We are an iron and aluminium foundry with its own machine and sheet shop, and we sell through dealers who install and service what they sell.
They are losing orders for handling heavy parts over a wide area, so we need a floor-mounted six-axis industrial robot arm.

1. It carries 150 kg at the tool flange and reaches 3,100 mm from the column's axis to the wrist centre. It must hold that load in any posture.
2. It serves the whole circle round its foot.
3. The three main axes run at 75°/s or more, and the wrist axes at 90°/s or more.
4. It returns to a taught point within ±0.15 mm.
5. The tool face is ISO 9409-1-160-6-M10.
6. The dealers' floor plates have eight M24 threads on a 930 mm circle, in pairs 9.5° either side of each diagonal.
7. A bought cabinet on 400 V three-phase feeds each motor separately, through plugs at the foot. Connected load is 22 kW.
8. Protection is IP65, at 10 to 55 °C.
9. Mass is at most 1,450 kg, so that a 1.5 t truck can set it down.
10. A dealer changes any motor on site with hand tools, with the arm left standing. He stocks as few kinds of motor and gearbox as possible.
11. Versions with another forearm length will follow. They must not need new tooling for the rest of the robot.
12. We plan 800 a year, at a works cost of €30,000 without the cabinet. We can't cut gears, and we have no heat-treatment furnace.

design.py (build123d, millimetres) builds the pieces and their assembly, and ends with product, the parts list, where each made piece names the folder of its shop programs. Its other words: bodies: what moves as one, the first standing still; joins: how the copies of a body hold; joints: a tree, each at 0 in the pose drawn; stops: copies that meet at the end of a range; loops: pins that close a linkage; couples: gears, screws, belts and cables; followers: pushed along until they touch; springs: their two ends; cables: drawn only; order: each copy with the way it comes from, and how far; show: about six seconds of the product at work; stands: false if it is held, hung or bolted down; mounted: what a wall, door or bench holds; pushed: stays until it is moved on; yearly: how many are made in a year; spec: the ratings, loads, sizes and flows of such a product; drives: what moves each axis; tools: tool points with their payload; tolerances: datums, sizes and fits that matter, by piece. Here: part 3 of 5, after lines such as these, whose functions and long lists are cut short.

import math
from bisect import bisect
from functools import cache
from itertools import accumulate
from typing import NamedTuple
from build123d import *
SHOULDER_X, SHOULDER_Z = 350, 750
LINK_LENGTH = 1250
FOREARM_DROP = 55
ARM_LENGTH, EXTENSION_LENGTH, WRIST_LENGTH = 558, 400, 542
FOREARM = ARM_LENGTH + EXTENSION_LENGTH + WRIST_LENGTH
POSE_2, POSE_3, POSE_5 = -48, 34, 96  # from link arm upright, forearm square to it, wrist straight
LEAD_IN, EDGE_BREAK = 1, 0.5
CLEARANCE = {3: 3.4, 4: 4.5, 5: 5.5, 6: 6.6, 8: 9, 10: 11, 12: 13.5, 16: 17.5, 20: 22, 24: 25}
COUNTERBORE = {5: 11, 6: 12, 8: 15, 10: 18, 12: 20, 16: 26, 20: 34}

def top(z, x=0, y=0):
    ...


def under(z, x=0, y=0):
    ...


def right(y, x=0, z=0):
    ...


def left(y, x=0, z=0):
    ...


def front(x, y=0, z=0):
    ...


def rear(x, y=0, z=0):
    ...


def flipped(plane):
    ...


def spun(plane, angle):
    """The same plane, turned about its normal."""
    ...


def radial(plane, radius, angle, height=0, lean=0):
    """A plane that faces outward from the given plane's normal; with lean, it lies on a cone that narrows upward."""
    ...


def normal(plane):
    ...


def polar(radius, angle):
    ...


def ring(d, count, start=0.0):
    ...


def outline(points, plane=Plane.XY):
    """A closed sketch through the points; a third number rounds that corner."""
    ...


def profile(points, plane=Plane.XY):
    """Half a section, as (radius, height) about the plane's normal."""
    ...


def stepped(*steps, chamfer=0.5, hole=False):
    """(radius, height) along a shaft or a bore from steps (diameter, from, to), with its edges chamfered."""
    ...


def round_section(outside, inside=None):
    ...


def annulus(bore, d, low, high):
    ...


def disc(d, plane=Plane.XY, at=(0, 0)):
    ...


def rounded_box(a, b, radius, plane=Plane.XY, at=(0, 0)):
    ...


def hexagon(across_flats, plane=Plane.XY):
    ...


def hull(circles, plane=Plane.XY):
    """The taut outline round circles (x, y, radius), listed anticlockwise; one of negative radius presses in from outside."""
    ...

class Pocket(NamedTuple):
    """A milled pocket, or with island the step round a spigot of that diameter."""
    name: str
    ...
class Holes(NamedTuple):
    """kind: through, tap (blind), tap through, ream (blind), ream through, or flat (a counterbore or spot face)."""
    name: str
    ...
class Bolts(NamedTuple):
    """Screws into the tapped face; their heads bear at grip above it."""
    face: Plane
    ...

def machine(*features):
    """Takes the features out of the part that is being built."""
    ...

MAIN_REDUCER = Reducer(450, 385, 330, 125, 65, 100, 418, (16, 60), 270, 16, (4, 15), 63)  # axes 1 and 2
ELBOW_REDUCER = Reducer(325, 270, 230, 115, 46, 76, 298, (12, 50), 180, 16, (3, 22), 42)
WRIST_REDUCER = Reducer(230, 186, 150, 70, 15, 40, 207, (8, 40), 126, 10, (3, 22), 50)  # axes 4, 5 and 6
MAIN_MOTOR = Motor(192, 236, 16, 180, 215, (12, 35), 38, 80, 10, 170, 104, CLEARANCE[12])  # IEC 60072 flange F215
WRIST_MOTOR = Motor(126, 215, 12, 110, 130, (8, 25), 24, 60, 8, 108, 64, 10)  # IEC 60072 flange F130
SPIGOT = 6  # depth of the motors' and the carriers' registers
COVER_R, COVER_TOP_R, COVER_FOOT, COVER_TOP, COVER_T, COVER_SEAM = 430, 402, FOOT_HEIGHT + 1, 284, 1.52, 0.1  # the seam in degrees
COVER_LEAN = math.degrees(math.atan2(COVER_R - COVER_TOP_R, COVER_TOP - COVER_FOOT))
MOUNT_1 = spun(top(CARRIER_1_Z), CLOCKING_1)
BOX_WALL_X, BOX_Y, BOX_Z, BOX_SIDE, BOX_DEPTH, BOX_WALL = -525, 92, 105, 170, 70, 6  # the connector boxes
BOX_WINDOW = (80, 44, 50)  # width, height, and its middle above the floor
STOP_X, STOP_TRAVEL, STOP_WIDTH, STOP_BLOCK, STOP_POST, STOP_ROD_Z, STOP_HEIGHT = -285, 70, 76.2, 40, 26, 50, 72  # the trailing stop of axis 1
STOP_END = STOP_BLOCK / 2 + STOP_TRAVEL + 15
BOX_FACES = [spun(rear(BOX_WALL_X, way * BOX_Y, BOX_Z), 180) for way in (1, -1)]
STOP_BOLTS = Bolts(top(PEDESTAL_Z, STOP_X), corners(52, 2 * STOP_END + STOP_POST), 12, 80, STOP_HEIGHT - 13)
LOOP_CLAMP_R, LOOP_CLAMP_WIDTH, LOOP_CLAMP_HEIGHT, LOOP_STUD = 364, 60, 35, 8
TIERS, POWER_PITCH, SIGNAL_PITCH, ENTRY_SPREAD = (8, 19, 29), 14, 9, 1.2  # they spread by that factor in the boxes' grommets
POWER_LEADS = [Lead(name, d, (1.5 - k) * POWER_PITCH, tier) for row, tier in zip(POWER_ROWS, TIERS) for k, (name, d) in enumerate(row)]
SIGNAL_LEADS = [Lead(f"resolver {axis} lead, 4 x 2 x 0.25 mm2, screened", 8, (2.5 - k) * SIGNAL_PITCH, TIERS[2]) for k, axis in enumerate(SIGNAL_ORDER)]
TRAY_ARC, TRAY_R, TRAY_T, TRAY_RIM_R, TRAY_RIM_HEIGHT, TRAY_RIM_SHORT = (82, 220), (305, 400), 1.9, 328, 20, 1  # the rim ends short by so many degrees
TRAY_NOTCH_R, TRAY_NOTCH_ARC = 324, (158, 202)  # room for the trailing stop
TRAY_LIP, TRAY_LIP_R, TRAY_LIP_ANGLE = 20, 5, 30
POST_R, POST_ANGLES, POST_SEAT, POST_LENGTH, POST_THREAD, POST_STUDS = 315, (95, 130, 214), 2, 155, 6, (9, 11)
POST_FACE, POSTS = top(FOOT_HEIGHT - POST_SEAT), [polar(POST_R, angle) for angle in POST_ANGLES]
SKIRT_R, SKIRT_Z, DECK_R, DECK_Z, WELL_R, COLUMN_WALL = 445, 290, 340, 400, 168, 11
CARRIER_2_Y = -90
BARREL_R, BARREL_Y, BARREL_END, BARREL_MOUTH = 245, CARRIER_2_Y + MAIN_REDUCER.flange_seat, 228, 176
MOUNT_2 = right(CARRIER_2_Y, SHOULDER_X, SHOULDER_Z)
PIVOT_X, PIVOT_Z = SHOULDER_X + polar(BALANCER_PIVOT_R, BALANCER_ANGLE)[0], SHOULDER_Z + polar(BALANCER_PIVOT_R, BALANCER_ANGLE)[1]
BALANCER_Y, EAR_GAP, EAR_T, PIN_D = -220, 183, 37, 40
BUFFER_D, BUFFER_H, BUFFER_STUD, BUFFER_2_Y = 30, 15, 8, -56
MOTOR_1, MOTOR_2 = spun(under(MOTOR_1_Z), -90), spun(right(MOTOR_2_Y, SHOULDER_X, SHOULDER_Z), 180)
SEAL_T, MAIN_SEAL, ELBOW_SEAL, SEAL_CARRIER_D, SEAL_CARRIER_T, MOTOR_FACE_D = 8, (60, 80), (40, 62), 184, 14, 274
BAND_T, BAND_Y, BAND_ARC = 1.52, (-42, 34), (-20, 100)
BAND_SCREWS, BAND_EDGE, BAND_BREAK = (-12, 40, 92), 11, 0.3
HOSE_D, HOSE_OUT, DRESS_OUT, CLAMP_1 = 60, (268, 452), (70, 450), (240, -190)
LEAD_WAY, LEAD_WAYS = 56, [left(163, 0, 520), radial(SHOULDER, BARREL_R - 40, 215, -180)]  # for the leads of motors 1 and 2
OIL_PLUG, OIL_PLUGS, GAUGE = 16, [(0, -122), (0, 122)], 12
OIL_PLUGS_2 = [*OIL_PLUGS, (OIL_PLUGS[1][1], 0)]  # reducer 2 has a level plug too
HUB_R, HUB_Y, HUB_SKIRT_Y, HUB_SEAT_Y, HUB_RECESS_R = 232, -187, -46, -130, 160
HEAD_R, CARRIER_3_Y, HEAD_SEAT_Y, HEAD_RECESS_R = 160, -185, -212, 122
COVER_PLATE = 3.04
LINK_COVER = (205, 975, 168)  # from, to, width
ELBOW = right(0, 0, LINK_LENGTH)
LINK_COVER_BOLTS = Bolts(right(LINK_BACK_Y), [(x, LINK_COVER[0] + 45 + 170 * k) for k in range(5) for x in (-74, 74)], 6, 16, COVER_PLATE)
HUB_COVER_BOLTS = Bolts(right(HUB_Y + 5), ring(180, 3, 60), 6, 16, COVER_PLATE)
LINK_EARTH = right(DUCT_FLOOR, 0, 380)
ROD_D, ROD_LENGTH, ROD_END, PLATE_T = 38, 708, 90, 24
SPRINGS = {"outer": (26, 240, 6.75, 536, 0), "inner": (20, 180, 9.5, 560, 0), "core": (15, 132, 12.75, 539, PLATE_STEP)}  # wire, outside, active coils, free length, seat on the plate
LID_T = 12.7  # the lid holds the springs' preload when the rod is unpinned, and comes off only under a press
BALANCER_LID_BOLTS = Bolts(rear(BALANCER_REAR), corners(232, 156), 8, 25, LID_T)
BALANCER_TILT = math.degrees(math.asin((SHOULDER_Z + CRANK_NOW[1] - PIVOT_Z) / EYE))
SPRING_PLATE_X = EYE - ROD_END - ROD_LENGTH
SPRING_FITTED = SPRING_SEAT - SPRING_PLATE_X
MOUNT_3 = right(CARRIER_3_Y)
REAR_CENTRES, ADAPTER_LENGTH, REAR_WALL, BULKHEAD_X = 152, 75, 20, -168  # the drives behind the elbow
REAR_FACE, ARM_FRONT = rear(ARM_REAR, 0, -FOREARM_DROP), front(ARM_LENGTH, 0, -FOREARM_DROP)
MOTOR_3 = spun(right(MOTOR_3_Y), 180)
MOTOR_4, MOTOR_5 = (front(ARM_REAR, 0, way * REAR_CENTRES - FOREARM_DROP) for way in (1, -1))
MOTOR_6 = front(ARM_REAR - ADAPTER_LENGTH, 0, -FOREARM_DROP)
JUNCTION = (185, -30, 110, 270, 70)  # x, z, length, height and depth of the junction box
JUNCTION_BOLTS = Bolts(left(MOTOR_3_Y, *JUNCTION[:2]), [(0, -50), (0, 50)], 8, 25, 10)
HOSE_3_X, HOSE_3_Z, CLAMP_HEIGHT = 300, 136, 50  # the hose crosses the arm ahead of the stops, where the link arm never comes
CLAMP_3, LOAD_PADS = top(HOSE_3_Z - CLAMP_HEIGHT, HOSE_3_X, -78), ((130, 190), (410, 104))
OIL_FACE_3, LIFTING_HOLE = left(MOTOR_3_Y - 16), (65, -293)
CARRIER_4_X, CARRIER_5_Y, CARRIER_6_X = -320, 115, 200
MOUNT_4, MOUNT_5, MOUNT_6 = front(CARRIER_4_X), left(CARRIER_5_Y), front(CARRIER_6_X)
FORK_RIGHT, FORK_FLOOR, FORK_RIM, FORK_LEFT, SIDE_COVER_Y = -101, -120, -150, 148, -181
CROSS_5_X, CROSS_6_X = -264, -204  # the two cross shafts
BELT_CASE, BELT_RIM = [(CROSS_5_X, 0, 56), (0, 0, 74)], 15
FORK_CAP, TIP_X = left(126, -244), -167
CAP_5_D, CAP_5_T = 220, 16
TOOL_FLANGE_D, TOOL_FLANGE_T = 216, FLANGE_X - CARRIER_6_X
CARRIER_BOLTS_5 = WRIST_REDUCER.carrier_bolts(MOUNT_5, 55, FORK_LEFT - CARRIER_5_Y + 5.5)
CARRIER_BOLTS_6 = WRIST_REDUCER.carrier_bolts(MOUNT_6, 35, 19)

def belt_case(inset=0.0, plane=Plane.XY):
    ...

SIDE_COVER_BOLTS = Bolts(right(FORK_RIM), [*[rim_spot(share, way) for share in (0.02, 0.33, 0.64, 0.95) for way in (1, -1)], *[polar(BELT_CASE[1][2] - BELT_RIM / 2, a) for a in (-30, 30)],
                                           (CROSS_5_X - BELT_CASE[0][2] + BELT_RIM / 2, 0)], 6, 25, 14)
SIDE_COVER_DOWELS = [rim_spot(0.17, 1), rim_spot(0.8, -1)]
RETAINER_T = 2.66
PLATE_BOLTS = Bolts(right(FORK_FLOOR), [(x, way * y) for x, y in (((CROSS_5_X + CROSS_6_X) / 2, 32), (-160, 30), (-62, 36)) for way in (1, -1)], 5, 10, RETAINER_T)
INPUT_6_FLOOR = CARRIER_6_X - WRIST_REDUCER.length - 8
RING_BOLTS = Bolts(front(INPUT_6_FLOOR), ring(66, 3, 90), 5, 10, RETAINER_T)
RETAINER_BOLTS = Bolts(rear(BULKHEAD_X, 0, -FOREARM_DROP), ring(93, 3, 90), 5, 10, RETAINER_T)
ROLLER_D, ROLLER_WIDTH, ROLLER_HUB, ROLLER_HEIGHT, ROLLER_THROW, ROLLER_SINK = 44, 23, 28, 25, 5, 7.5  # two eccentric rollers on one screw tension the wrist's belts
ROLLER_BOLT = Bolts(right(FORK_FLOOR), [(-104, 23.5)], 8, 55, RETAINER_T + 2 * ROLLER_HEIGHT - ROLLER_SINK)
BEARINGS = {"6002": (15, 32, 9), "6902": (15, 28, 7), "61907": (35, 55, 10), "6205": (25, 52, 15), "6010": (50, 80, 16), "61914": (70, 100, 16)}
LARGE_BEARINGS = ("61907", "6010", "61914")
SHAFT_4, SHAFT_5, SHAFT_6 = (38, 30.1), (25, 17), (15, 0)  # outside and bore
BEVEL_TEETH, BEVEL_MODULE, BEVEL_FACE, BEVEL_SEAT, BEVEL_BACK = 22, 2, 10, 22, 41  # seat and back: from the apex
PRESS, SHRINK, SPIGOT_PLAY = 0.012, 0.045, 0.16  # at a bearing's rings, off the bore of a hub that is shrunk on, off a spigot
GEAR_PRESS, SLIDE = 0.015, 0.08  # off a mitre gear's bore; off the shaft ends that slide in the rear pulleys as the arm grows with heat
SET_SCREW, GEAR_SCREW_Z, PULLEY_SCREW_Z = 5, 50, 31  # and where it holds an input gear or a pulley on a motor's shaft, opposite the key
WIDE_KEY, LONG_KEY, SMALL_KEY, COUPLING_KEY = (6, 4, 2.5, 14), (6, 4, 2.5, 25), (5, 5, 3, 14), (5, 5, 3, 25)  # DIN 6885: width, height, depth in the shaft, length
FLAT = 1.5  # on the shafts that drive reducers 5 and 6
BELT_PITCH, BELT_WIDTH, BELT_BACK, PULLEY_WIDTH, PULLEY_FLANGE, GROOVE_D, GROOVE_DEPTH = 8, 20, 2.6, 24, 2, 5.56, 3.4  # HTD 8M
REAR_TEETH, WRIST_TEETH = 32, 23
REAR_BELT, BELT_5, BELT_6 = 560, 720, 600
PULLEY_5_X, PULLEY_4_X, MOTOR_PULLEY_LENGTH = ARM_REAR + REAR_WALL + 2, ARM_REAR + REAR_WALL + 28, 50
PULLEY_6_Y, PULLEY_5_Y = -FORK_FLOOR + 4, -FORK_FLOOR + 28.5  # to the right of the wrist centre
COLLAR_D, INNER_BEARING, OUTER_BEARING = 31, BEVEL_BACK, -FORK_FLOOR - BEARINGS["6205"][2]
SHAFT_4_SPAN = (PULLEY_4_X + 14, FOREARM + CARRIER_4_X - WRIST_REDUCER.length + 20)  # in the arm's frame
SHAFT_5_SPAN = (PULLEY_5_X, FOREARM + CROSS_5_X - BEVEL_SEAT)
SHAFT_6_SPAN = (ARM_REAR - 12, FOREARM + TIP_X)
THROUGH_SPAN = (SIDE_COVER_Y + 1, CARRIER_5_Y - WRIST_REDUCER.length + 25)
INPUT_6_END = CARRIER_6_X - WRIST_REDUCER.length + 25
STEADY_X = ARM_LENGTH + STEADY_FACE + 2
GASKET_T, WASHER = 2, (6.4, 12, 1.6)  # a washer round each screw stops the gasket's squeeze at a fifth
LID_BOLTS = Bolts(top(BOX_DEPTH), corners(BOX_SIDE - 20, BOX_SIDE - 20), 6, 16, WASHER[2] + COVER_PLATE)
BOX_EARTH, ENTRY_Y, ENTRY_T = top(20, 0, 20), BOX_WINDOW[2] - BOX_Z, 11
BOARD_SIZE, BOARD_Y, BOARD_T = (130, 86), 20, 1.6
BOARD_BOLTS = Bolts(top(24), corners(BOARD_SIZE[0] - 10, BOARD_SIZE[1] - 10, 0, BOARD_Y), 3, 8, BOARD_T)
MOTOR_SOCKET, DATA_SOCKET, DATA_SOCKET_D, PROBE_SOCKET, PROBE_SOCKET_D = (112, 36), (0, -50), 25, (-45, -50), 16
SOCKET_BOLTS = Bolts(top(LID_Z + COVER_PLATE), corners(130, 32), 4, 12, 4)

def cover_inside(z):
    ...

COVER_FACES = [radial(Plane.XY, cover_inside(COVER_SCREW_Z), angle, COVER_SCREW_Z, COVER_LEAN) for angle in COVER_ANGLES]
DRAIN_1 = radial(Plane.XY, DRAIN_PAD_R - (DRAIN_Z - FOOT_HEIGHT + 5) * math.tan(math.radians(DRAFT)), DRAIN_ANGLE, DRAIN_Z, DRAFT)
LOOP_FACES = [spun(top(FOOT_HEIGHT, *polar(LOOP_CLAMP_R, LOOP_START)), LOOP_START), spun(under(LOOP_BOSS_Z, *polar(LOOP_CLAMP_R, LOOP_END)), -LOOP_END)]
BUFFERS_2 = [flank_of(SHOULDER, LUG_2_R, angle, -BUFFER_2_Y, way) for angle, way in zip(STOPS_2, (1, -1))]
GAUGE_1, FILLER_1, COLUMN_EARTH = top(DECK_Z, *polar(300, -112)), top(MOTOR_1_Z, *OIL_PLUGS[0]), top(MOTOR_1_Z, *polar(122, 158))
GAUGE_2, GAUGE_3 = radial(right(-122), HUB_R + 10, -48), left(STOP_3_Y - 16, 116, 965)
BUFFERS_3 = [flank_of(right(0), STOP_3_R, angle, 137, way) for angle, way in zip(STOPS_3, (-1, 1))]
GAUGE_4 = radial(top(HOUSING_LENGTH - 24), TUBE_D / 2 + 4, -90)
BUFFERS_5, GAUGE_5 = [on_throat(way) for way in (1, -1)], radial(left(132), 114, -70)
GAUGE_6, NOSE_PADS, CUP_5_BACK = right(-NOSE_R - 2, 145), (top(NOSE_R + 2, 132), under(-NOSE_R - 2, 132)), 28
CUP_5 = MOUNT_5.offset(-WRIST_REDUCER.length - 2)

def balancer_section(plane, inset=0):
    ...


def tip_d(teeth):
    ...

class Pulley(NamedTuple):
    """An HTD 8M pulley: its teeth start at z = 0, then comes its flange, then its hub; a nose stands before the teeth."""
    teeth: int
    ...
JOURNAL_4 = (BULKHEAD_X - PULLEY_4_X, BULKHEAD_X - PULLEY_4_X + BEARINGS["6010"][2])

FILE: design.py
PULLEYS = {
    "motor": Pulley(REAR_TEETH, ((WRIST_MOTOR.shaft_d, 0, MOTOR_PULLEY_LENGTH),), (WRIST_MOTOR.key, 7, 4), ((46, PULLEY_WIDTH, MOTOR_PULLEY_LENGTH),), screw=PULLEY_SCREW_Z),
    "shaft 4": Pulley(REAR_TEETH, ((BEARINGS["61907"][1] - 2 * PRESS, 0, 10), (48, 10, 11), (33, 11, 13), (SHAFT_4[0], 13, JOURNAL_4[1])), LONG_KEY, ((58, PULLEY_WIDTH, JOURNAL_4[0]), (BEARINGS["6010"][0] + PRESS, *JOURNAL_4))),
    "shaft 5": Pulley(REAR_TEETH, ((SHAFT_5[0], -12, PULLEY_WIDTH),), LONG_KEY, nose=((BEARINGS["61907"][0] + PRESS, -12, -2), (40, -2, 0))),
    "wrist": Pulley(WRIST_TEETH, ((SHAFT_5[0] - SHRINK, 0, PULLEY_WIDTH),), WIDE_KEY),
    "axis 5": Pulley(WRIST_TEETH, ((SHAFT_6[0] - SHRINK, 0, PULLEY_WIDTH),), SMALL_KEY)}


def make_pulley(pulley):
    width, reach = pulley.keyway
    with BuildPart() as part:
        revolve(round_section(pulley.outside, pulley.inside), Axis.Z)
        with BuildSketch(Plane.XY.offset(-1)):
            with PolarLocations(pulley.groove_r + 3, pulley.teeth):
                SlotCenterToCenter(6, GROOVE_D)
        extrude(amount=PULLEY_WIDTH - PULLEY_FLANGE + 1, mode=Mode.SUBTRACT)
        extrude(rounded_box(reach, width, 0, top(-20), (reach / 2, 0)), 80, mode=Mode.SUBTRACT)
        if pulley.screw:
            machine(Holes("set screw", radial(top(pulley.screw), pulley.hubs[0][0] / 2, 180), [(0, 0)], SET_SCREW, 12, "tap through"))
    return part.part


def make_motor_pulley():
    return make_pulley(PULLEYS["motor"])


def make_shaft_4_pulley():
    return make_pulley(PULLEYS["shaft 4"])


def make_shaft_5_pulley():
    return make_pulley(PULLEYS["shaft 5"])


def make_wrist_pulley():
    return make_pulley(PULLEYS["wrist"])


def make_axis_5_pulley():
    return make_pulley(PULLEYS["axis 5"])


class Shaft(NamedTuple):
    """Steps (diameter, from, to), whose seats are m5; keys (diameter, middle, key) and the flat (from, to) face +X."""
    steps: tuple
    keys: tuple
    bore: float = 0
    flat: tuple = ()
    chamfer: float = 0.5

    @property
    def outside(self):
        steps = [(d + PRESS * (d != COLLAR_D), *ends) for d, *ends in self.steps]
        return stepped(*steps, chamfer=self.chamfer) if self.chamfer else [(d / 2, z) for d, *ends in steps for z in ends]

    @property
    def inside(self):
        return [(self.bore / 2, z) for z in (self.steps[0][1], self.steps[-1][2])] if self.bore else None

    @property
    def keyways(self):
        return [Pocket("keyway", radial(top(z), d / 2, 0), rounded_box(key[3], key[0], key[0] / 2), key[2], 0.5) for d, z, key in self.keys]

    @property
    def flats(self):
        return [Pocket("driving flat", radial(top(sum(self.flat) / 2), SHAFT_6[0] / 2 - FLAT, 0), rounded_box(self.flat[1] - self.flat[0], 32, 0), 0, FLAT + 0.5)] if self.flat else []

    def key_places(self):
        return [radial(top(z), d / 2 - key[2], 0).location for d, z, key in self.keys]


BEVEL_KEY = (BEVEL_SEAT + BEVEL_BACK) / 2


def cross_shaft(pulley_y, bore):
    end = pulley_y + PULLEY_WIDTH
    return Shaft(((25, BEVEL_SEAT, INNER_BEARING + 15), (COLLAR_D, INNER_BEARING + 15, OUTER_BEARING), (25, OUTER_BEARING, end)),
                 ((25, BEVEL_KEY, WIDE_KEY), (25, end - PULLEY_WIDTH / 2, WIDE_KEY)), bore)


def drive_shaft(size, span, keys):
    return Shaft(((size[0], *span),), tuple((size[0], z, key) for z, key in keys), size[1], chamfer=0)


def drive_tube(size, span, front_key):
    """Its rear end slides in its pulley on a long key, so the wrist draws off as one unit."""
    (d, bore), (start, end) = size, span
    return Shaft(((d - SLIDE, start, start + 42), (d, start + 42, end)), ((d, start + 18, LONG_KEY), (d, front_key, WIDE_KEY)), bore, chamfer=0)


SHAFTS = {
    "cross 5": cross_shaft(PULLEY_5_Y, 0), "cross 6": cross_shaft(PULLEY_6_Y, SHAFT_5[1]),
    "input 6": Shaft(((25, BEVEL_SEAT, INNER_BEARING + 15), (COLLAR_D, INNER_BEARING + 15, INPUT_6_FLOOR - 15), (25, INPUT_6_FLOOR - 15, INPUT_6_FLOOR + 1), (15, INPUT_6_FLOOR + 1, INPUT_6_END)),
                     ((25, BEVEL_KEY, WIDE_KEY),), flat=(INPUT_6_END - 24, INPUT_6_END + 1)),
    "through": drive_shaft(SHAFT_6, THROUGH_SPAN, [(-PULLEY_5_Y - PULLEY_WIDTH / 2, SMALL_KEY)])._replace(flat=(THROUGH_SPAN[1] - 24, THROUGH_SPAN[1] + 1)),
    "drive 4": drive_tube(SHAFT_4, SHAFT_4_SPAN, SHAFT_4_SPAN[1] - 12),
    "drive 5": drive_tube(SHAFT_5, SHAFT_5_SPAN, FOREARM + CROSS_5_X - BEVEL_KEY),
    "drive 6": drive_shaft(SHAFT_6, SHAFT_6_SPAN, [(SHAFT_6_SPAN[0] + 18, COUPLING_KEY), (FOREARM + CROSS_6_X - BEVEL_KEY, SMALL_KEY)])}


def make_shaft(shaft):
    with BuildPart() as part:
        revolve(round_section(shaft.outside, shaft.inside), Axis.Z)
        machine(*shaft.keyways, *shaft.flats)
    return part.part


def make_cross_shaft_5():
    return make_shaft(SHAFTS["cross 5"])


def make_cross_shaft_6():
    return make_shaft(SHAFTS["cross 6"])


def make_input_shaft_6():
    return make_shaft(SHAFTS["input 6"])


def make_through_shaft():
    return make_shaft(SHAFTS["through"])


def make_drive_shaft_4():
    return make_shaft(SHAFTS["drive 4"])


def make_drive_shaft_5():
    return make_shaft(SHAFTS["drive 5"])


def make_drive_shaft_6():
    return make_shaft(SHAFTS["drive 6"])


SLEEVE = stepped((70 + PRESS, INNER_BEARING, -FORK_FLOOR + 2)), stepped((BEARINGS["6205"][1] - PRESS / 2, INNER_BEARING, -FORK_FLOOR), (45, -FORK_FLOOR, -FORK_FLOOR + 2), hole=True)
BEARING_HUB = stepped((58, -4, 0), (BEARINGS["6010"][0], 0, BEARINGS["6010"][2])), stepped((SHAFT_4[0] - SHRINK, -4, BEARINGS["6010"][2]), hole=True)  # shrinking it on swells it by 0.02
SEAL_CARRIER = stepped((SEAL_CARRIER_D + 2 * SHRINK, 0, SEAL_CARRIER_T), chamfer=1), stepped((MAIN_SEAL[1], 0, SEAL_T), (70, SEAL_T, SEAL_CARRIER_T), hole=True)


def make_seal_carrier():
    with BuildPart() as part:
        revolve(round_section(*SEAL_CARRIER), Axis.Z)
    return part.part


def make_bearing_hub():
    with BuildPart() as part:
        revolve(round_section(*BEARING_HUB), Axis.Z)
    return part.part


def make_spring(name):
    wire, outside, _, _, seat = SPRINGS[name]
    return make_tube(outside - 2 * wire, outside, SPRING_FITTED - seat)


def make_outer_spring():
    return make_spring("outer")


def make_inner_spring():
    return make_spring("inner")


def make_core_spring():
    return make_spring("core")


def make_bearing_sleeve():
    with BuildPart() as part:
        revolve(round_section(*SLEEVE), Axis.Z)
    return part.part


CAP_5 = stepped((WRIST_REDUCER.bore - 6 - SPIGOT_PLAY, CARRIER_5_Y - FORK_LEFT - 4, CARRIER_5_Y - FORK_LEFT + 1), (90 - SPIGOT_PLAY, CARRIER_5_Y - FORK_LEFT + 1, 0), (CAP_5_D, 0, CAP_5_T), chamfer=1)
CAP_5_BOLTS = Bolts(top(0), CARRIER_BOLTS_5.spots, 10, 55, CARRIER_BOLTS_5.grip - FORK_LEFT + CARRIER_5_Y)
CAP_5_HOLES = [CAP_5_BOLTS.sunk("screw heads", CAP_5_T - CAP_5_BOLTS.grip + 0.5), CAP_5_BOLTS.clear("screws")]


def make_axis_5_cap():
    with BuildPart() as part:
        revolve(round_section(CAP_5), Axis.Z)
        machine(*CAP_5_HOLES)
    return part.part


# The tool face is ISO 9409-1-160-6-M10: register 100 H7, outside 200, 6 x M10 and a pin hole 10 H7 on 160.
TOOL_FLANGE = (stepped((TOOL_FLANGE_D, -SPIGOT, TOOL_FLANGE_T - 10), (200, TOOL_FLANGE_T - 10, TOOL_FLANGE_T), chamfer=1),
               stepped((WRIST_REDUCER.carrier_d, -SPIGOT, 0), (BEARINGS["6002"][1], 0, TOOL_FLANGE_T - 8), (100, TOOL_FLANGE_T - 8, TOOL_FLANGE_T), hole=True))
FLANGE_BOLTS = CARRIER_BOLTS_6._replace(face=top(0))
TOOL_FLANGE_HOLES = [FLANGE_BOLTS.sunk("screw heads", TOOL_FLANGE_T - FLANGE_BOLTS.grip + 0.5), FLANGE_BOLTS.clear("screws"),
                     Holes("tool screws", top(TOOL_FLANGE_T), ring(160, 6, 41), 10, 16, "tap"), Holes("tool pin", top(TOOL_FLANGE_T), [polar(80, 71)], 10, 12, "ream")]


def make_tool_flange():
    with BuildPart() as part:
        revolve(round_section(*TOOL_FLANGE), Axis.Z)
        machine(*TOOL_FLANGE_HOLES)
        chamfer([edge for edge in part.edges().group_by(Axis.Z)[-1] if edge.radius < COUNTERBORE[FLANGE_BOLTS.size]], EDGE_BREAK)
    return part.part


# ================================================================ milled pieces of the trailing stop
GUIDE_LENGTH, GUIDE_FLOOR, STOP_PLAY, STOP_ROD_D, STOP_BLOCK_TOP = 2 * (STOP_END + STOP_POST), 27, 0.5, 25, 88
STOP_BLOCK_WIDTH, RING_BUFFER_D = 41.3, 44
ROD_LOCK = top(STOP_HEIGHT, 0, STOP_END + STOP_POST / 2)
STOP_GUIDE_CUTS = [Pocket("channel", top(STOP_HEIGHT), rounded_box(STOP_WIDTH + 26, 2 * STOP_END, 12), STOP_HEIGHT - GUIDE_FLOOR, 0),
                   STOP_BOLTS._replace(face=top(0)).sunk("screw heads", STOP_HEIGHT - STOP_BOLTS.grip + 0.5), STOP_BOLTS._replace(face=top(0)).clear("screws"),
                   *[Holes("rod", face, [(0, 0)], STOP_ROD_D, STOP_POST + 0.5, "ream through") for face in (left(GUIDE_LENGTH / 2, 0, STOP_ROD_Z), right(-GUIDE_LENGTH / 2, 0, STOP_ROD_Z))],
                   Holes("set screw", ROD_LOCK, [(0, 0)], SET_SCREW, 11, "tap through")]
STOP_BLOCK_CUTS = [Holes("rod", left(STOP_BLOCK / 2, 0, STOP_ROD_Z), [(0, 0)], STOP_ROD_D + STOP_PLAY, STOP_BLOCK + 0.5, "flat")]


def make_stop_guide():
    with BuildPart() as part:
        extrude(rounded_box(STOP_WIDTH, GUIDE_LENGTH, 0), STOP_HEIGHT)
        machine(*STOP_GUIDE_CUTS)
    return part.part


def make_trailing_stop():
    with BuildPart() as part:
        extrude(rounded_box(STOP_BLOCK_WIDTH, STOP_BLOCK, 0, top(GUIDE_FLOOR + STOP_PLAY)), STOP_BLOCK_TOP - GUIDE_FLOOR - STOP_PLAY)
        machine(*STOP_BLOCK_CUTS)
    return part.part

# ================================================================ sheet pieces
def plate(shape, thickness, *holes):
    """A flat plate with holes, each given as (diameter, places)."""
    with BuildPart() as part:
        extrude(shape, thickness)
        extrude([disc(d, at=spot) for d, spots in holes for spot in spots], thickness, mode=Mode.SUBTRACT)
    return part.part


def screw_holes(bolts):
    return CLEARANCE[bolts.size], bolts.spots


def duct_cover_blank():
    low, high, width = LINK_COVER
    return plate(rounded_box(width, high - low, 28, at=(0, (low + high) / 2)), COVER_PLATE, screw_holes(LINK_COVER_BOLTS))


def make_duct_cover():
    with BuildPart() as part:
        add(duct_cover_blank())
        chamfer([edge for face in part.faces().filter_by(Plane.XY) for edge in face.outer_wire().edges()], EDGE_BREAK)
    return part.part


def make_hub_cover():
    return plate(disc(2 * HUB_RECESS_R - 3), COVER_PLATE, screw_holes(HUB_COVER_BOLTS))


BALANCER_LID_HOLES = [BALANCER_LID_BOLTS._replace(face=top(0)).clear("screws"), Holes("breather", top(LID_T), [(0, -125)], 6, LID_T + 0.5)]


def make_balancer_lid():
    with BuildPart() as part:
        extrude(balancer_section(Plane.XY), LID_T)
        machine(*BALANCER_LID_HOLES)
    return part.part


def make_bearing_plate():
    return plate(belt_case(BELT_RIM + 1), RETAINER_T, screw_holes(PLATE_BOLTS), screw_holes(ROLLER_BOLT), (45, [(CROSS_5_X, 0), (CROSS_6_X, 0)]), (91, [(0, 0)]))


def make_bearing_ring():
    return plate(disc(82), RETAINER_T, screw_holes(RING_BOLTS), (45, [(0, 0)]))


def make_pulley_retainer():
    return plate(disc(105), RETAINER_T, screw_holes(RETAINER_BOLTS), (73, [(0, 0)]))


GASKET_WINDOW = [(*tuple(Vector(x, y).rotate(Axis.Z, 90 * k))[:2], r) for k in range(4) for x, y, r in ((79, 65, 3), (65, 65, 6), (65, 79, 3))]


def make_lid_gasket():
    with BuildPart() as part:
        add(plate(rounded_box(BOX_SIDE + 2, BOX_SIDE + 2, 8), GASKET_T, (WASHER[1], LID_BOLTS.spots)))
        extrude(outline(GASKET_WINDOW), GASKET_T, mode=Mode.SUBTRACT)
    return part.part


def make_motor_box_lid():
    with BuildPart() as part:
        add(plate(rounded_box(BOX_SIDE + 2, BOX_SIDE + 2, 11), COVER_PLATE, screw_holes(LID_BOLTS), screw_holes(SOCKET_BOLTS)))
        extrude(rounded_box(*MOTOR_SOCKET, 3), COVER_PLATE, mode=Mode.SUBTRACT)
    return part.part


def make_data_box_lid():
    return plate(rounded_box(BOX_SIDE + 2, BOX_SIDE + 2, 11), COVER_PLATE, screw_holes(LID_BOLTS), (DATA_SOCKET_D + 0.3, [DATA_SOCKET]), (PROBE_SOCKET_D + 0.3, [PROBE_SOCKET]))


def band_blank():
    """The guard over reducer 2's screws, about the barrel's axis."""
    with BuildPart() as part:
        revolve(profile([(BARREL_R, -BAND_Y[1]), (BARREL_R + BAND_T, -BAND_Y[1]), (BARREL_R + BAND_T, -BAND_Y[0]), (BARREL_R, -BAND_Y[0])], spun(Plane.XY, BAND_ARC[0])), Axis.Z, BAND_ARC[1] - BAND_ARC[0])
        extrude([disc(CLEARANCE[6], radial(Plane.XY, BARREL_R - 1, angle, BAND_EDGE - BAND_Y[1])) for angle in BAND_SCREWS], 4, mode=Mode.SUBTRACT)
    return part.part


def make_band():
    with BuildPart() as part:
        add(band_blank())
        chamfer([edge for face in part.faces().filter_by(Plane.XY) for edge in face.edges().filter_by(GeomType.CIRCLE)], BAND_BREAK)
    return part.part


def make_base_cover():
    """One of two halves, which come off sideways from under the column."""
    out, rise = polar(COVER_T, COVER_LEAN)
    inside = [(cover_inside(z), z) for z in (COVER_FOOT, COVER_TOP)]
    with BuildPart() as part:
        revolve(profile([*inside, *[(r + out, z + rise) for r, z in inside[::-1]]], spun(Plane.XY, COVER_SEAM / 2)), Axis.Z, 180 - COVER_SEAM)
        extrude([disc(CLEARANCE[6] + 1, face.offset(-1)) for face in COVER_FACES[:4]], 4, mode=Mode.SUBTRACT)
    return part.part


def make_loop_tray():
    """Both its ends are turned down, so that the leads meet no cut edge"""
    inner, outer = TRAY_R
    lip = [(TRAY_LIP_R, inner), (TRAY_LIP_R + TRAY_T, inner), (TRAY_LIP_R + TRAY_T, outer), (TRAY_LIP_R, outer)]
    with BuildPart() as part:
        revolve(annulus(2 * inner, 2 * outer, 0, TRAY_T).rotate(Axis.Z, TRAY_ARC[0]), Axis.Z, TRAY_ARC[1] - TRAY_ARC[0])
        revolve(annulus(inner, 2 * TRAY_NOTCH_R, 0, TRAY_T).rotate(Axis.Z, TRAY_NOTCH_ARC[0]), Axis.Z, TRAY_NOTCH_ARC[1] - TRAY_NOTCH_ARC[0], mode=Mode.SUBTRACT)
        for angle, way in zip(TRAY_ARC, (1, -1)):
            bend = radial(Plane.XY, 0, angle, -TRAY_LIP_R)
            end = spun(bend, way * TRAY_LIP_ANGLE)
            revolve(profile(lip, bend if way > 0 else end), normal(bend), TRAY_LIP_ANGLE)
            extrude(profile(lip, end), TRAY_LIP, dir=end.y_dir * way)
        extrude([disc(CLEARANCE[POST_THREAD], at=spot) for spot in POSTS], TRAY_T, mode=Mode.SUBTRACT)
    return part.part


def make_tray_rim():
    """A rolled strip, stitch-welded to the tray on its inner side, away from the leads"""
    with BuildPart() as part:
        revolve(annulus(2 * TRAY_RIM_R, 2 * (TRAY_RIM_R + TRAY_T), 0, TRAY_RIM_HEIGHT).rotate(Axis.Z, TRAY_ARC[0] + TRAY_RIM_SHORT), Axis.Z, TRAY_ARC[1] - TRAY_ARC[0] - 2 * TRAY_RIM_SHORT)
    return part.part


def make_resolver_board():
    return plate(rounded_box(*BOARD_SIZE, 0), BOARD_T, (3.2, [(x, y - BOARD_Y) for x, y in BOARD_BOLTS.spots]))


# ================================================================ bought units
def revolved(*faces):
    with BuildPart() as part:
        revolve(list(faces), Axis.Z)
    return part.part


def reducer_rooms(r):
    """Radii and heights of the main bearings, the output seal and the O-ring."""
    inner, outer = r.carrier_d / 2, r.carrier_d / 2 + (r.body_d - r.carrier_d) / 4.5
    wide = r.length // 8
    return inner, outer, [(-16 - wide, -16), (-r.length + 2, -r.length + 2 + wide)], (-14.5, -8), -r.flange_seat - 7


def make_reducer_case(r):
    inner, outer, bearings, seal, o_ring = reducer_rooms(r)
    with BuildPart() as part:
        revolve(profile([(inner + 0.3, -8), (r.body_d / 2, -8), (r.body_d / 2, -r.flange_top), (r.flange_d / 2, -r.flange_top), (r.flange_d / 2, -r.flange_seat), ((r.body_d - SPIGOT_PLAY) / 2, -r.flange_seat),
                         ((r.body_d - SPIGOT_PLAY) / 2, 1 - r.length), (r.body_d / 2 - 1, -r.length), (inner + 0.3, -r.length)]), Axis.Z)
        revolve([*[annulus(2 * inner, 2 * outer, *span) for span in (*bearings, seal)], annulus(r.body_d - 4.8, r.body_d + 1, o_ring - 2, o_ring + 2)], Axis.Z, mode=Mode.SUBTRACT)
        machine(r.case_bolts(Plane.XY).clear("screws"))
    return part.part


def make_reducer_bearing(r):
    inner, outer, bearings, _, _ = reducer_rooms(r)
    return revolved(annulus(2 * inner - SPIGOT_PLAY + 0.12, 2 * outer, 0, bearings[0][1] - bearings[0][0]))


def make_reducer_seal(r):
    inner, outer, _, seal, _ = reducer_rooms(r)
    return revolved(annulus(2 * inner - 0.25 * (outer - inner), 2 * outer, *seal))  # its lip is squeezed by an eighth


def make_reducer_o_ring(r):
    with BuildPart() as part:
        revolve(disc(3, Plane.XZ, (r.body_d / 2 - 0.9, reducer_rooms(r)[4])), Axis.Z)
    return part.part


def disc_span(r):
    return -round(0.68 * r.length), -round(0.4 * r.length)


def posts(r, plane, grow=0):
    count, step = r.group
    spread, size = (count - 1) / 2 * step, r.carrier_screw * 0.5 + 2 + grow
    return [hull([(*polar(r.carrier_circle / 2, post + way * spread), size) for way in (-1, 0, 1)], plane) for post in (0, 120, 240)]


def make_reducer_carrier(r, through=False):
    """Two flanges and three posts; through: its screws pass from behind into the driven link."""
    low, high = disc_span(r)
    bore = [(r.bore, -r.length, -5), (r.bore - 3, -5, 0)] if r == WRIST_REDUCER else [(r.bore, -r.length, 0)]
    with BuildPart() as part:
        revolve(round_section(stepped((r.carrier_d - SPIGOT_PLAY, -r.length, 0), chamfer=1), stepped(*bore, hole=True)), Axis.Z)
        extrude(disc(r.carrier_d + 2, top(low)), high - low, mode=Mode.SUBTRACT)
        extrude(posts(r, top(low)), high - low)
        machine(Holes("screws", top(0), r.carrier_spots, CLEARANCE[r.carrier_screw], r.length + 1) if through else Holes("threads", top(0), r.carrier_spots, r.carrier_screw, r.carrier_screw * 1.75, "flat"))
    return part.part


def make_reducer_discs(r):
    """The two lobed discs on their three crankshafts."""
    (low, high), lobes = disc_span(r), 39
    with BuildPart() as part:
        for k in range(2):
            with BuildSketch(top(low + 1 + k * (high - low - 1) / 2)):
                with BuildLine():
                    Spline([polar(r.carrier_d / 2 - 1.5 + 1.2 * (-1) ** (i + k), 180 * i / lobes) for i in range(2 * lobes)], periodic=True)
                make_face()
                Circle(r.bore / 2 + 1, mode=Mode.SUBTRACT)
            extrude(amount=(high - low - 3) / 2)
        extrude(posts(r, top(low), 1), high - low, mode=Mode.SUBTRACT)
        extrude([disc(r.carrier_d / 6, top(low), spot) for spot in ring(r.carrier_d * 0.6, 3, 60)], high - low)
    return part.part


def motor_key(m, grow=0.0):
    """A parallel key, DIN 6885, stands 3 proud of the shaft."""
    return rounded_box(m.shaft_d / 2 + 3 + grow, m.key, 0, top(0), ((m.shaft_d / 2 + 3 + grow) / 2, 0))


def make_main_input_gear(length):
    """A reducer's input gear on a main motor's shaft, from the motor's face; its teeth aren't drawn"""
    m = MAIN_MOTOR
    with BuildPart() as part:
        # narrower past the seal's seat, so that the set screw's hole doesn't cut the lip; on axes 1 and 2 the hole is on the oil's side, and the thread lock seals it
        revolve(round_section(stepped((MAIN_SEAL[0], 6, 16), (MAIN_SEAL[0] - 4, 16, m.shaft + 8), (ELBOW_SEAL[0], m.shaft + 8, length), chamfer=1)), Axis.Z)
        extrude([disc(m.shaft_d), motor_key(m, 0.3)], m.shaft + 1, mode=Mode.SUBTRACT)
        extrude(disc(SET_SCREW, rear(0, 0, GEAR_SCREW_Z)), 32, mode=Mode.SUBTRACT)
    return part.part


def make_hollow_input_gear():
    width, height, depth, _ = WIDE_KEY
    reach = SHAFT_4[0] / 2 + height - depth + 0.2
    with BuildPart() as part:
        revolve(round_section(stepped((48, -WRIST_REDUCER.length - 4, -8)), stepped((SHAFT_4[0] - SHRINK, -WRIST_REDUCER.length - 4, -WRIST_REDUCER.length + 20), (32, -WRIST_REDUCER.length + 20, -8), hole=True)), Axis.Z)
        extrude(rounded_box(reach, width, 0, top(-WRIST_REDUCER.length - 5), (reach / 2, 0)), 25, mode=Mode.SUBTRACT)
    return part.part


def make_wrist_input_gear():
    """It passes through the carrier's bore."""
    low = -WRIST_REDUCER.length + 3
    with BuildPart() as part:
        revolve(round_section(stepped((WRIST_REDUCER.bore - 4, low, -12))), Axis.Z)
        with BuildSketch(top(low)):
            Circle(SHAFT_6[0] / 2)
            with Locations((SHAFT_6[0] / 2 - FLAT + 5, 0)):
                Rectangle(10, 20, mode=Mode.SUBTRACT)
        extrude(amount=23, mode=Mode.SUBTRACT)
    return part.part


def motor_spans(m):
    """Where stator, brake and resolver lie."""
    return (-m.length + 92, -m.flange - 14), (-m.length + 42, -m.length + 78), (-m.length + 10, -m.length + 30)


def make_motor_housing(m):
    half, cut = m.side / 2, m.circle / 2 * math.cos(math.pi / 4) - m.screw[0] * 0.9
    corner = [(half, -cut + 6, 3), (half, cut - 6, 3), (half - 7, cut, 2), (cut + 4, cut, 2), (cut, cut + 4, 2), (cut, half - 7, 2)]
    body = [(*tuple(Vector(x, y).rotate(Axis.Z, 90 * k))[:2], r) for k in range(4) for x, y, r in corner]
    stator, brake, resolver = motor_spans(m)
    with BuildPart() as part:
        extrude(rounded_box(m.side, m.side, m.side / 12), -m.flange)
        extrude(disc(m.spigot_d - 0.03), 3.5)
        extrude(outline(body, top(-m.flange)), -(m.length - m.flange - 44))
        revolve(profile([(0, -m.length + 45), (half - 8, -m.length + 45), (half - 10, -m.length + 3, 8), (20, -m.length + 3), (20, -m.length), (0, -m.length)]), Axis.Z)
        for (x, y, z), d in zip(m.plugs(), (30, 24)):  # angled sockets
            extrude(disc(d - 4, front(half - 24, y, z)), 46)
            extrude(disc(d, left(0, x, z).offset(y - math.copysign(12, y))), math.copysign(36, y))
        revolve(round_section([(m.shaft_d / 2 + 1, 4), (m.shaft_d / 2 + 1, stator[1] + 6), (m.stator_d / 2 - 8, stator[1] + 6), (m.stator_d / 2 - 8, stator[1]), (m.stator_d / 2, stator[1]), (m.stator_d / 2, stator[0]),
                               (m.stator_d / 2 - 8, stator[0]), (m.stator_d / 2 - 8, stator[0] - 6), (13, stator[0] - 6), (13, brake[1]), (half - 18, brake[1]), (half - 18, brake[0]), (13, brake[0]),
                               (13, resolver[1]), (26, resolver[1]), (26, resolver[0]), (13, resolver[0]), (13, resolver[0] - 3)]), Axis.Z, mode=Mode.SUBTRACT)
        machine(m.bolts(under(0)).clear("screws")._replace(d=m.hole_d))
    return part.part


def make_motor_rotor(m):
    stator, _, resolver = motor_spans(m)
    with BuildPart() as part:
        revolve(round_section(stepped((24, resolver[0], stator[0]), (m.rotor_d, *stator), (m.shaft_d, stator[1], m.shaft))), Axis.Z)
        extrude(motor_key(m).moved(Pos(0, 0, 24)), m.shaft - 30)
    return part.part


def make_motor_stator(m):
    return revolved(annulus(m.rotor_d + 2, m.stator_d, *motor_spans(m)[0]))


def make_motor_brake(m):
    return revolved(annulus(25, m.side - 36, *motor_spans(m)[1]))


def make_motor_resolver(m):
    return revolved(annulus(25, 52, *motor_spans(m)[2]))


def make_bevel_gear(bore, key):
    """A mitre gear about +Z, with its apex at the origin, a tooth and its keyway toward +X, and its set screw opposite."""
    pitch_r, cone = BEVEL_TEETH * BEVEL_MODULE / 2, math.pi / 4
    slant, base = pitch_r / math.sin(cone), math.asin(math.sin(cone) * math.cos(math.radians(20)))
    tip, root = cone + math.atan(BEVEL_MODULE / slant), cone - math.atan(1.25 * BEVEL_MODULE / slant)

    def unwound(angle):
        angle = max(angle, base)
        return math.acos(math.cos(angle) / math.cos(base)) / math.sin(base) - math.acos(min(math.tan(base) / math.tan(angle), 1))

    flank = [(a, math.pi / 2 / BEVEL_TEETH - 0.06 / pitch_r + unwound(cone) - unwound(a)) for a in (root, cone - 0.03, cone + 0.016, tip)]
    tooth = [(a, -half) for a, half in flank] + flank[::-1]
    sections = [outline([polar(z * math.tan(a), math.degrees(turn) + 360 * k / BEVEL_TEETH) for k in range(BEVEL_TEETH) for a, turn in tooth], top(z)) for z in (12, 25)]
    toe, heel = (slant - BEVEL_FACE) * math.cos(cone), slant * math.cos(cone)
    width, height, depth, _ = key
    reach = bore / 2 + height - depth + 0.2
    with BuildPart() as part:
        loft(sections, ruled=True)
        revolve(profile([(0, toe + 2), (toe - 2, toe + 2), (toe + 2.5, toe - 2.5), (heel + 3, heel - 3), (heel - 3, heel + 3), (0, heel + 3)]), Axis.Z, mode=Mode.INTERSECT)
        revolve(profile([(0, heel + 1), (18, heel + 1), (18, BEVEL_BACK - 3), (15.5, BEVEL_BACK), (0, BEVEL_BACK)]), Axis.Z)
        extrude(disc(min(bore - GEAR_PRESS, SHAFT_5[1])), BEVEL_BACK, mode=Mode.SUBTRACT)
        extrude([disc(bore - GEAR_PRESS, top(BEVEL_SEAT)), rounded_box(reach, width, 0, top(BEVEL_SEAT), (reach / 2, 0))], BEVEL_BACK, mode=Mode.SUBTRACT)
        extrude(disc(SET_SCREW, rear(0, 0, BEVEL_KEY)), 20, mode=Mode.SUBTRACT)
    return part.part


def belt_line(teeth, centres, above, roller=None):
    """The belt's outline that far above the pulleys' tips; the first pulley is at the origin, the second on +X."""
    r = tip_d(teeth) / 2 + above
    return hull([(0, 0, r), (centres, 0, r), *([(*roller, above - BELT_BACK - ROLLER_D / 2)] if roller else [])])


def make_belt(teeth, centres, roller=None):
    """Its back, on the pulleys' tips; the teeth are left off"""
    with BuildPart() as part:
        extrude(belt_line(teeth, centres, BELT_BACK, roller), BELT_WIDTH)
        extrude(belt_line(teeth, centres, 0, roller), BELT_WIDTH, mode=Mode.SUBTRACT)
    return part.part


def roller_at(angle, origin=0):
    return Vector(ROLLER_BOLT.spots[0]) + Vector(polar(ROLLER_THROW, angle)) - Vector(origin, 0)


def roller_setting(cross_x, length):
    """The angle of a tension roller's eccentric at which the belt's pitch line has its length."""
    low, high, pitch_line = -80, 80, (WRIST_TEETH * BELT_PITCH / math.pi - tip_d(WRIST_TEETH)) / 2
    while high - low > 0.01:
        angle = (low + high) / 2
        taut = belt_line(WRIST_TEETH, -cross_x, pitch_line, tuple(roller_at(angle, cross_x))[:2]).outer_wire().length
        low, high = (angle, high) if taut > length else (low, angle)
    return round(angle, 1)


def make_coupling():
    """From motor 6's face. It is clamped on the motor and slides on shaft 6 and its key, so that the long shaft can grow."""
    m, end = WRIST_MOTOR, SHAFT_6_SPAN[0] - MOTOR_6.origin.X
    with BuildPart() as part:
        revolve(round_section(stepped((55, 20, end + 33), chamfer=2), stepped((m.shaft_d, 20, m.shaft + 1), (12, m.shaft + 1, end), (SHAFT_6[0] + 0.03, end, end + 33), hole=True)), Axis.Z)
        extrude(motor_key(m, 0.3), m.shaft + 1, mode=Mode.SUBTRACT)
        extrude(rounded_box(9.7, COUPLING_KEY[0], 0, top(end), (4.85, 0)), 34, mode=Mode.SUBTRACT)
    return part.part


def make_rod_end():
    """The eye is at the origin, about Y; the stud points to -X."""
    with BuildPart() as part:
        extrude(disc(104, right(18)), 36)
        revolve(profile([(0, 40), (24, 40), (19, ROD_END), (10, ROD_END), (10, ROD_END + 30), (0, ROD_END + 30)], rear(0)), Axis.X)
        extrude(disc(62.1, right(30)), 60, mode=Mode.SUBTRACT)
    return part.part


def make_hose_clamp():
    """It stands on z = 0 on its stud; the hose runs along Y."""
    with BuildPart() as part:
        extrude(disc(HOSE_D + 26, right(20, 0, CLAMP_HEIGHT)), 40)
        extrude([rounded_box(44, 40, 4), rounded_box(30, 36, 4, top(84))], 20)
        extrude(disc(HOSE_D + 1, right(30, 0, CLAMP_HEIGHT)), 60, mode=Mode.SUBTRACT)
        extrude(disc(12), -11)
    return part.part


def make_junction_box():
    _, _, length, height, depth = JUNCTION
    with BuildPart() as part:
        extrude(rounded_box(length, height, 12), depth)
        fillet(part.edges().group_by(Axis.Z)[-1], 5)
        machine(JUNCTION_BOLTS._replace(face=top(0)).sunk("screw wells", depth), JUNCTION_BOLTS._replace(face=top(0)).clear("screws"))
    return part.part


def make_motor_socket():
    """On the lid's outer face; its insert passes through the lid."""
    with BuildPart() as part:
        extrude(rounded_box(142, 44, 4), SOCKET_BOLTS.grip)
        extrude(rounded_box(118, 43, 5), 28)
        extrude(rounded_box(106, 35, 3, top(12)), 20, mode=Mode.SUBTRACT)
        extrude(rounded_box(MOTOR_SOCKET[0] - 4, MOTOR_SOCKET[1] - 2, 3), -18)
        machine(SOCKET_BOLTS._replace(face=top(0)).clear("screws"))
    return part.part


def make_hexagon_part(across_flats, high, *shape, bore=0):
    """A hexagon on z = 0, with the round part that the (radius, height) points give."""
    with BuildPart() as part:
        extrude(hexagon(across_flats), high)
        if shape:
            revolve(round_section(list(shape)), Axis.Z)
        if bore:
            extrude(disc(bore), high, mode=Mode.SUBTRACT)
    return part.part


def make_bulkhead_socket(across_flats, d, high):
    return make_hexagon_part(across_flats, 4, (d / 2, -14), (d / 2, 0), (d / 2 - 1, 0), (d / 2 - 1, high))


def make_loop_clamp():
    """It stands on z = 0 on its stud; the leads run along Y. Its tiers and their inserts are drawn as one"""
    with BuildPart() as part:
        extrude(rounded_box(LOOP_CLAMP_WIDTH, 30, 3), LOOP_CLAMP_HEIGHT)
        extrude([disc(lead.d, right(20, lead.lane, lead.tier)) for lead in POWER_LEADS + SIGNAL_LEADS], 40, mode=Mode.SUBTRACT)
        extrude(disc(LOOP_STUD), -10)
    return part.part


def make_tray_post():
    return make_hexagon_part(10, POST_LENGTH, *stepped((POST_THREAD, -POST_STUDS[0], POST_LENGTH + POST_STUDS[1])))


def make_lock_nut():
    """ISO 7040 M6."""
    with BuildPart() as part:
        add(make_hexagon_part(10, 5.2, (4.7, 0), (4.7, 5.2), (4, 7)))
        extrude(disc(POST_THREAD), 7, mode=Mode.SUBTRACT)
    return part.part


def entry_spot(lead):
    """Where a lead passes its box's floor."""
    middle = TIERS[2] if lead in SIGNAL_LEADS else (TIERS[0] + TIERS[1]) / 2
    return -lead.lane * ENTRY_SPREAD, ENTRY_Y + (lead.tier - middle) * ENTRY_SPREAD


def make_cable_entry(leads):
    """A split rubber block that seals a box's window and grips the leads."""
    return plate(rounded_box(BOX_WINDOW[0] + 1, BOX_WINDOW[1] - 3, 15.5, at=(0, ENTRY_Y)), ENTRY_T, *[(lead.d, [entry_spot(lead)]) for lead in leads])


def make_roller_hub():
    """The screw is at the origin, and the roller's axis on +X."""
    with BuildPart() as part:
        extrude(disc(ROLLER_HUB, at=(ROLLER_THROW, 0)), ROLLER_HEIGHT)
        extrude(disc(CLEARANCE[ROLLER_BOLT.size]), ROLLER_HEIGHT, mode=Mode.SUBTRACT)
        extrude(disc(COUNTERBORE[ROLLER_BOLT.size], top(ROLLER_HEIGHT)), -ROLLER_SINK, mode=Mode.SUBTRACT)
    return part.part


def make_set_screw(length):
    with BuildPart() as part:
        extrude(disc(SET_SCREW), -length)
        extrude(hexagon(SET_SCREW / 2), -2, mode=Mode.SUBTRACT)
    return part.part


def make_diamond_pin():
    """Its upper half bears only toward Y, so that the distance to the round dowel may stray."""
    with BuildPart() as part:
        extrude(disc(6 + 2 * PRESS), 9)
        extrude(disc(6 - SPIGOT_PLAY), 16)
        extrude([outline([(way * 0.6, -3.2), (way * 4, -3.2), (way * 4, 3.2), (way * 0.6, 3.2), (way * 2, 0)], top(9)) for way in (1, -1)], 7, dir=(0, 0, 1), mode=Mode.SUBTRACT)
    return part.part


def make_buffer():
    return revolved(profile([(0, -10), (BUFFER_STUD / 2, -10), (BUFFER_STUD / 2, 0), (BUFFER_D / 2 - 1, 0), (BUFFER_D / 2 - 2, BUFFER_H, 4), (0, BUFFER_H)]))


def make_cap(d, deep=8):
    return revolved(profile([(0, 0), (d / 2 - 2, 0), (d / 2 - 2, -deep), (d / 2, -deep), (d / 2, 0), (d / 2 + 5, 0), (d / 2 + 4, 2.5, 1.5), (0, 2.5)]))


def make_tube(bore, d, length):
    return revolved(annulus(bore, d, 0, length) if bore else round_section(stepped((d, 0, length))))


def bearing_rings(size):
    bore, d, width = BEARINGS[size]
    split, balls = bore + 0.3 * (d - bore), bore + 0.7 * (d - bore)
    inner, outer = [(split, 0, width)], [(split + 0.2, 0, width)]
    if size in LARGE_BEARINGS:
        inner, outer = ([(split + 2 * gap, 0, 3 - gap), (balls + 2 * gap, 3 - gap, width - 3 + gap), (split + 2 * gap, width - 3 + gap, width)] for gap in (0, 0.1))
    return (revolved(round_section(stepped(*inner, chamfer=0.2), stepped((bore, 0, width), hole=True))),
            revolved(round_section(stepped((d, 0, width)), stepped(*outer, hole=True, chamfer=0.2))))


def make_key(key):
    with BuildPart() as part:
        extrude(rounded_box(key[3], key[0], key[0] / 2), key[1])
    return part.part


SCREW_HEADS = {3: (5.5, 2.5), 4: (7, 3), 5: (8.5, 4), 6: (10, 5), 8: (13, 6), 10: (16, 8), 12: (18, 10), 16: (24, 14), 20: (30, 17)}  # ISO 4762: head and key
BUTTON_HEADS = {5: (9.5, 3, 2.75), 6: (10.5, 4, 3.3)}  # ISO 7380: head, key, height


@cache
def make_screw(size, length, button=False):
    head, key, high = BUTTON_HEADS[size] if button else (*SCREW_HEADS[size], size)
    crown = [(head / 2, 0.5), (key * 0.7, high)] if button else [(head / 2, 0.92 * high), (head / 2 - 0.08 * high, high)]
    with BuildPart() as part:
        revolve(round_section([(size / 2, -length), (size / 2, 0), (head / 2, 0), *crown]), Axis.Z)
        extrude(hexagon(key, top(high)), -0.55 * high, mode=Mode.SUBTRACT)
    return part.part


BASE = COLUMN = Rot(0, 0, -90)
LINK = COLUMN * Pos(SHOULDER_X, 0, SHOULDER_Z) * Rot(0, POSE_2, 0)
ARM = LINK * Pos(0, 0, LINK_LENGTH) * Rot(0, POSE_3, 0)
WRIST = ARM * Pos(FOREARM, 0, -FOREARM_DROP)
HAND = WRIST * Rot(0, POSE_5, 0)
BALANCER = COLUMN * Pos(PIVOT_X, BALANCER_Y, PIVOT_Z) * Rot(0, -BALANCER_TILT, 0)


def on(frame, plane, z=0.0):
    return frame * plane.location * Pos(0, 0, z)


def up(frame, z):
    return frame * Pos(0, 0, z)


def over(frame, z):
    """Turned over about X, so that a keyway keeps its side."""
    return frame * Pos(0, 0, z) * Rot(180, 0, 0)


EXTENSION, WRIST_HOUSING = on(ARM, ARM_FRONT), on(ARM, ARM_FRONT, EXTENSION_LENGTH)
CASES = [on(BASE, MOUNT_1), on(COLUMN, MOUNT_2), on(ARM, MOUNT_3), on(WRIST, MOUNT_4), on(HAND, MOUNT_5), on(HAND, MOUNT_6)]
CARRIERS = [on(COLUMN, MOUNT_1), on(LINK, right(CARRIER_2_Y)), on(LINK, ELBOW, -CARRIER_3_Y), on(WRIST, MOUNT_4), on(WRIST, MOUNT_5), on(HAND, MOUNT_6)]
REDUCERS = [MAIN_REDUCER, MAIN_REDUCER, ELBOW_REDUCER, WRIST_REDUCER, WRIST_REDUCER, WRIST_REDUCER]
MAIN_MOTORS = [on(COLUMN, MOTOR_1), on(COLUMN, MOTOR_2), on(ARM, MOTOR_3)]
WRIST_MOTORS = [on(ARM, face) for face in (MOTOR_4, MOTOR_5, MOTOR_6)]
DRIVE = on(ARM, spun(front(0, 0, -FOREARM_DROP), 180))
HALF_TOOTH = 180 / BEVEL_TEETH
CROSS_5, CROSS_6, HOLLOW = (on(frame, spun(right(0, x), HALF_TOOTH)) for frame, x in ((WRIST, CROSS_5_X), (WRIST, CROSS_6_X), (HAND, 0)))
THROUGH, INPUT_6 = on(WRIST, left(0)), on(HAND, spun(front(0), 180))
BEVEL_SHAFTS = [CROSS_5, CROSS_6, HOLLOW, INPUT_6]
BEARINGS_6205 = [*[up(shaft, z) for shaft in BEVEL_SHAFTS[:3] for z in (INNER_BEARING, OUTER_BEARING)], up(INPUT_6, INNER_BEARING), up(INPUT_6, INPUT_6_FLOOR - 15), on(WRIST, MOUNT_4)]
BEARINGS_6002 = [on(WRIST, front(TIP_X - 9)), on(HAND, CUP_5, -9)]
BEARING_6902, BEARING_61914 = on(WRIST, right(SIDE_COVER_Y + 8)), on(WRIST, right(FORK_FLOOR + 16))
BEARINGS_6010, BEARING_61907 = [up(DRIVE, x) for x in (BULKHEAD_X, STEADY_X)], up(DRIVE, PULLEY_4_X)
BEVELS, CENTRE_BEVEL = [*BEVEL_SHAFTS, over(DRIVE, FOREARM + CROSS_5_X)], over(DRIVE, FOREARM + CROSS_6_X)
SET_SCREWS = [on(gear, rear(-(d + PRESS) / 2 - length, 0, BEVEL_KEY)) for gears, d, length in ((BEVELS, SHAFT_5[0], 5), ([CENTRE_BEVEL], SHAFT_6[0], 10)) for gear in gears]
MOTOR_PULLEYS = [over(WRIST_MOTORS[0], REAR_WALL + 2 + MOTOR_PULLEY_LENGTH), up(WRIST_MOTORS[1], REAR_WALL + 2)]
GEAR_SCREWS = [on(place, rear(-MAIN_MOTOR.shaft_d / 2 - 5, 0, GEAR_SCREW_Z)) for place in MAIN_MOTORS]
PULLEY_SCREWS = [on(place, rear(-WRIST_MOTOR.shaft_d / 2 - 10, 0, PULLEY_SCREW_Z)) for place in MOTOR_PULLEYS]
ROLLER_ANGLES = [roller_setting(CROSS_6_X, BELT_6), roller_setting(CROSS_5_X, BELT_5)]
ROLLER_HUBS = [on(WRIST, ROLLER_BOLT.face, RETAINER_T + k * ROLLER_HEIGHT) * Pos(*ROLLER_BOLT.spots[0]) * Rot(0, 0, angle) for k, angle in enumerate(ROLLER_ANGLES)]
ROLLERS = [hub * Pos(ROLLER_THROW, 0, (ROLLER_HEIGHT - ROLLER_WIDTH) / 2) for hub in ROLLER_HUBS]
KEYS = {name: [frame * place for place in SHAFTS[shaft].key_places()] for name, frame, shaft in (
    ("cross 5", CROSS_5, "cross 5"), ("cross 6", CROSS_6, "cross 6"), ("hollow", HOLLOW, "cross 6"), ("input 6", INPUT_6, "input 6"), ("drive 4", DRIVE, "drive 4"),
    ("drive 5", DRIVE, "drive 5"), ("drive 6", DRIVE, "drive 6"), ("through", THROUGH, "through"))}
LONG_KEYS, SMALL_KEYS = [KEYS[name][0] for name in ("drive 4", "drive 5")], KEYS["drive 6"][1:] + KEYS["through"]
WIDE_KEYS = [*[p for name in list(KEYS)[:4] for p in KEYS[name]], *[KEYS[name][1] for name in ("drive 4", "drive 5")]]
ROD, STOP = on(BALANCER, front(SPRING_PLATE_X)), on(BASE, STOP_BOLTS.face)
BOXES, TRAY = [on(BASE, face) for face in BOX_FACES], on(BASE, POST_FACE, POST_LENGTH)
BUFFERS = [*[on(COLUMN, face) for face in BUFFERS_2], *[on(ARM, face) for face in BUFFERS_3], *[on(WRIST, face) for face in BUFFERS_5]]
GAUGES = [on(COLUMN, GAUGE_1), on(LINK, GAUGE_2), on(LINK, GAUGE_3), on(WRIST_HOUSING, GAUGE_4), on(WRIST, GAUGE_5), on(HAND, GAUGE_6)]

OIL_PLUG_PLACES = [face * Pos(*spot) for face in (on(COLUMN, flipped(MOTOR_2)), on(ARM, OIL_FACE_3)) for spot in OIL_PLUGS] + [on(COLUMN, FILLER_1), on(BASE, DRAIN_1), on(COLUMN, flipped(MOTOR_2)) * Pos(*OIL_PLUGS_2[2])]
EARTHS, LOOP_CLAMPS = [on(BOXES[0], BOX_EARTH), on(LINK, LINK_EARTH), on(COLUMN, COLUMN_EARTH)], [on(frame, face) for frame, face in zip((BASE, COLUMN), LOOP_FACES)]
DOWEL_LINE = Vector(SIDE_COVER_DOWELS[1]) - Vector(SIDE_COVER_DOWELS[0])
DOWELS = [on(WRIST, SIDE_COVER_BOLTS.face, -9) * Pos(*spot) * Rot(0, 0, math.degrees(math.atan2(DOWEL_LINE.Y, DOWEL_LINE.X))) for spot in SIDE_COVER_DOWELS]
GROMMETS, GLAND = [on(COLUMN, face) for face in LEAD_WAYS], on(COLUMN, left(-6, *HOSE_OUT))
CLAMPS = [on(COLUMN, top(DECK_Z, *CLAMP_1)), on(ARM, CLAMP_3)]
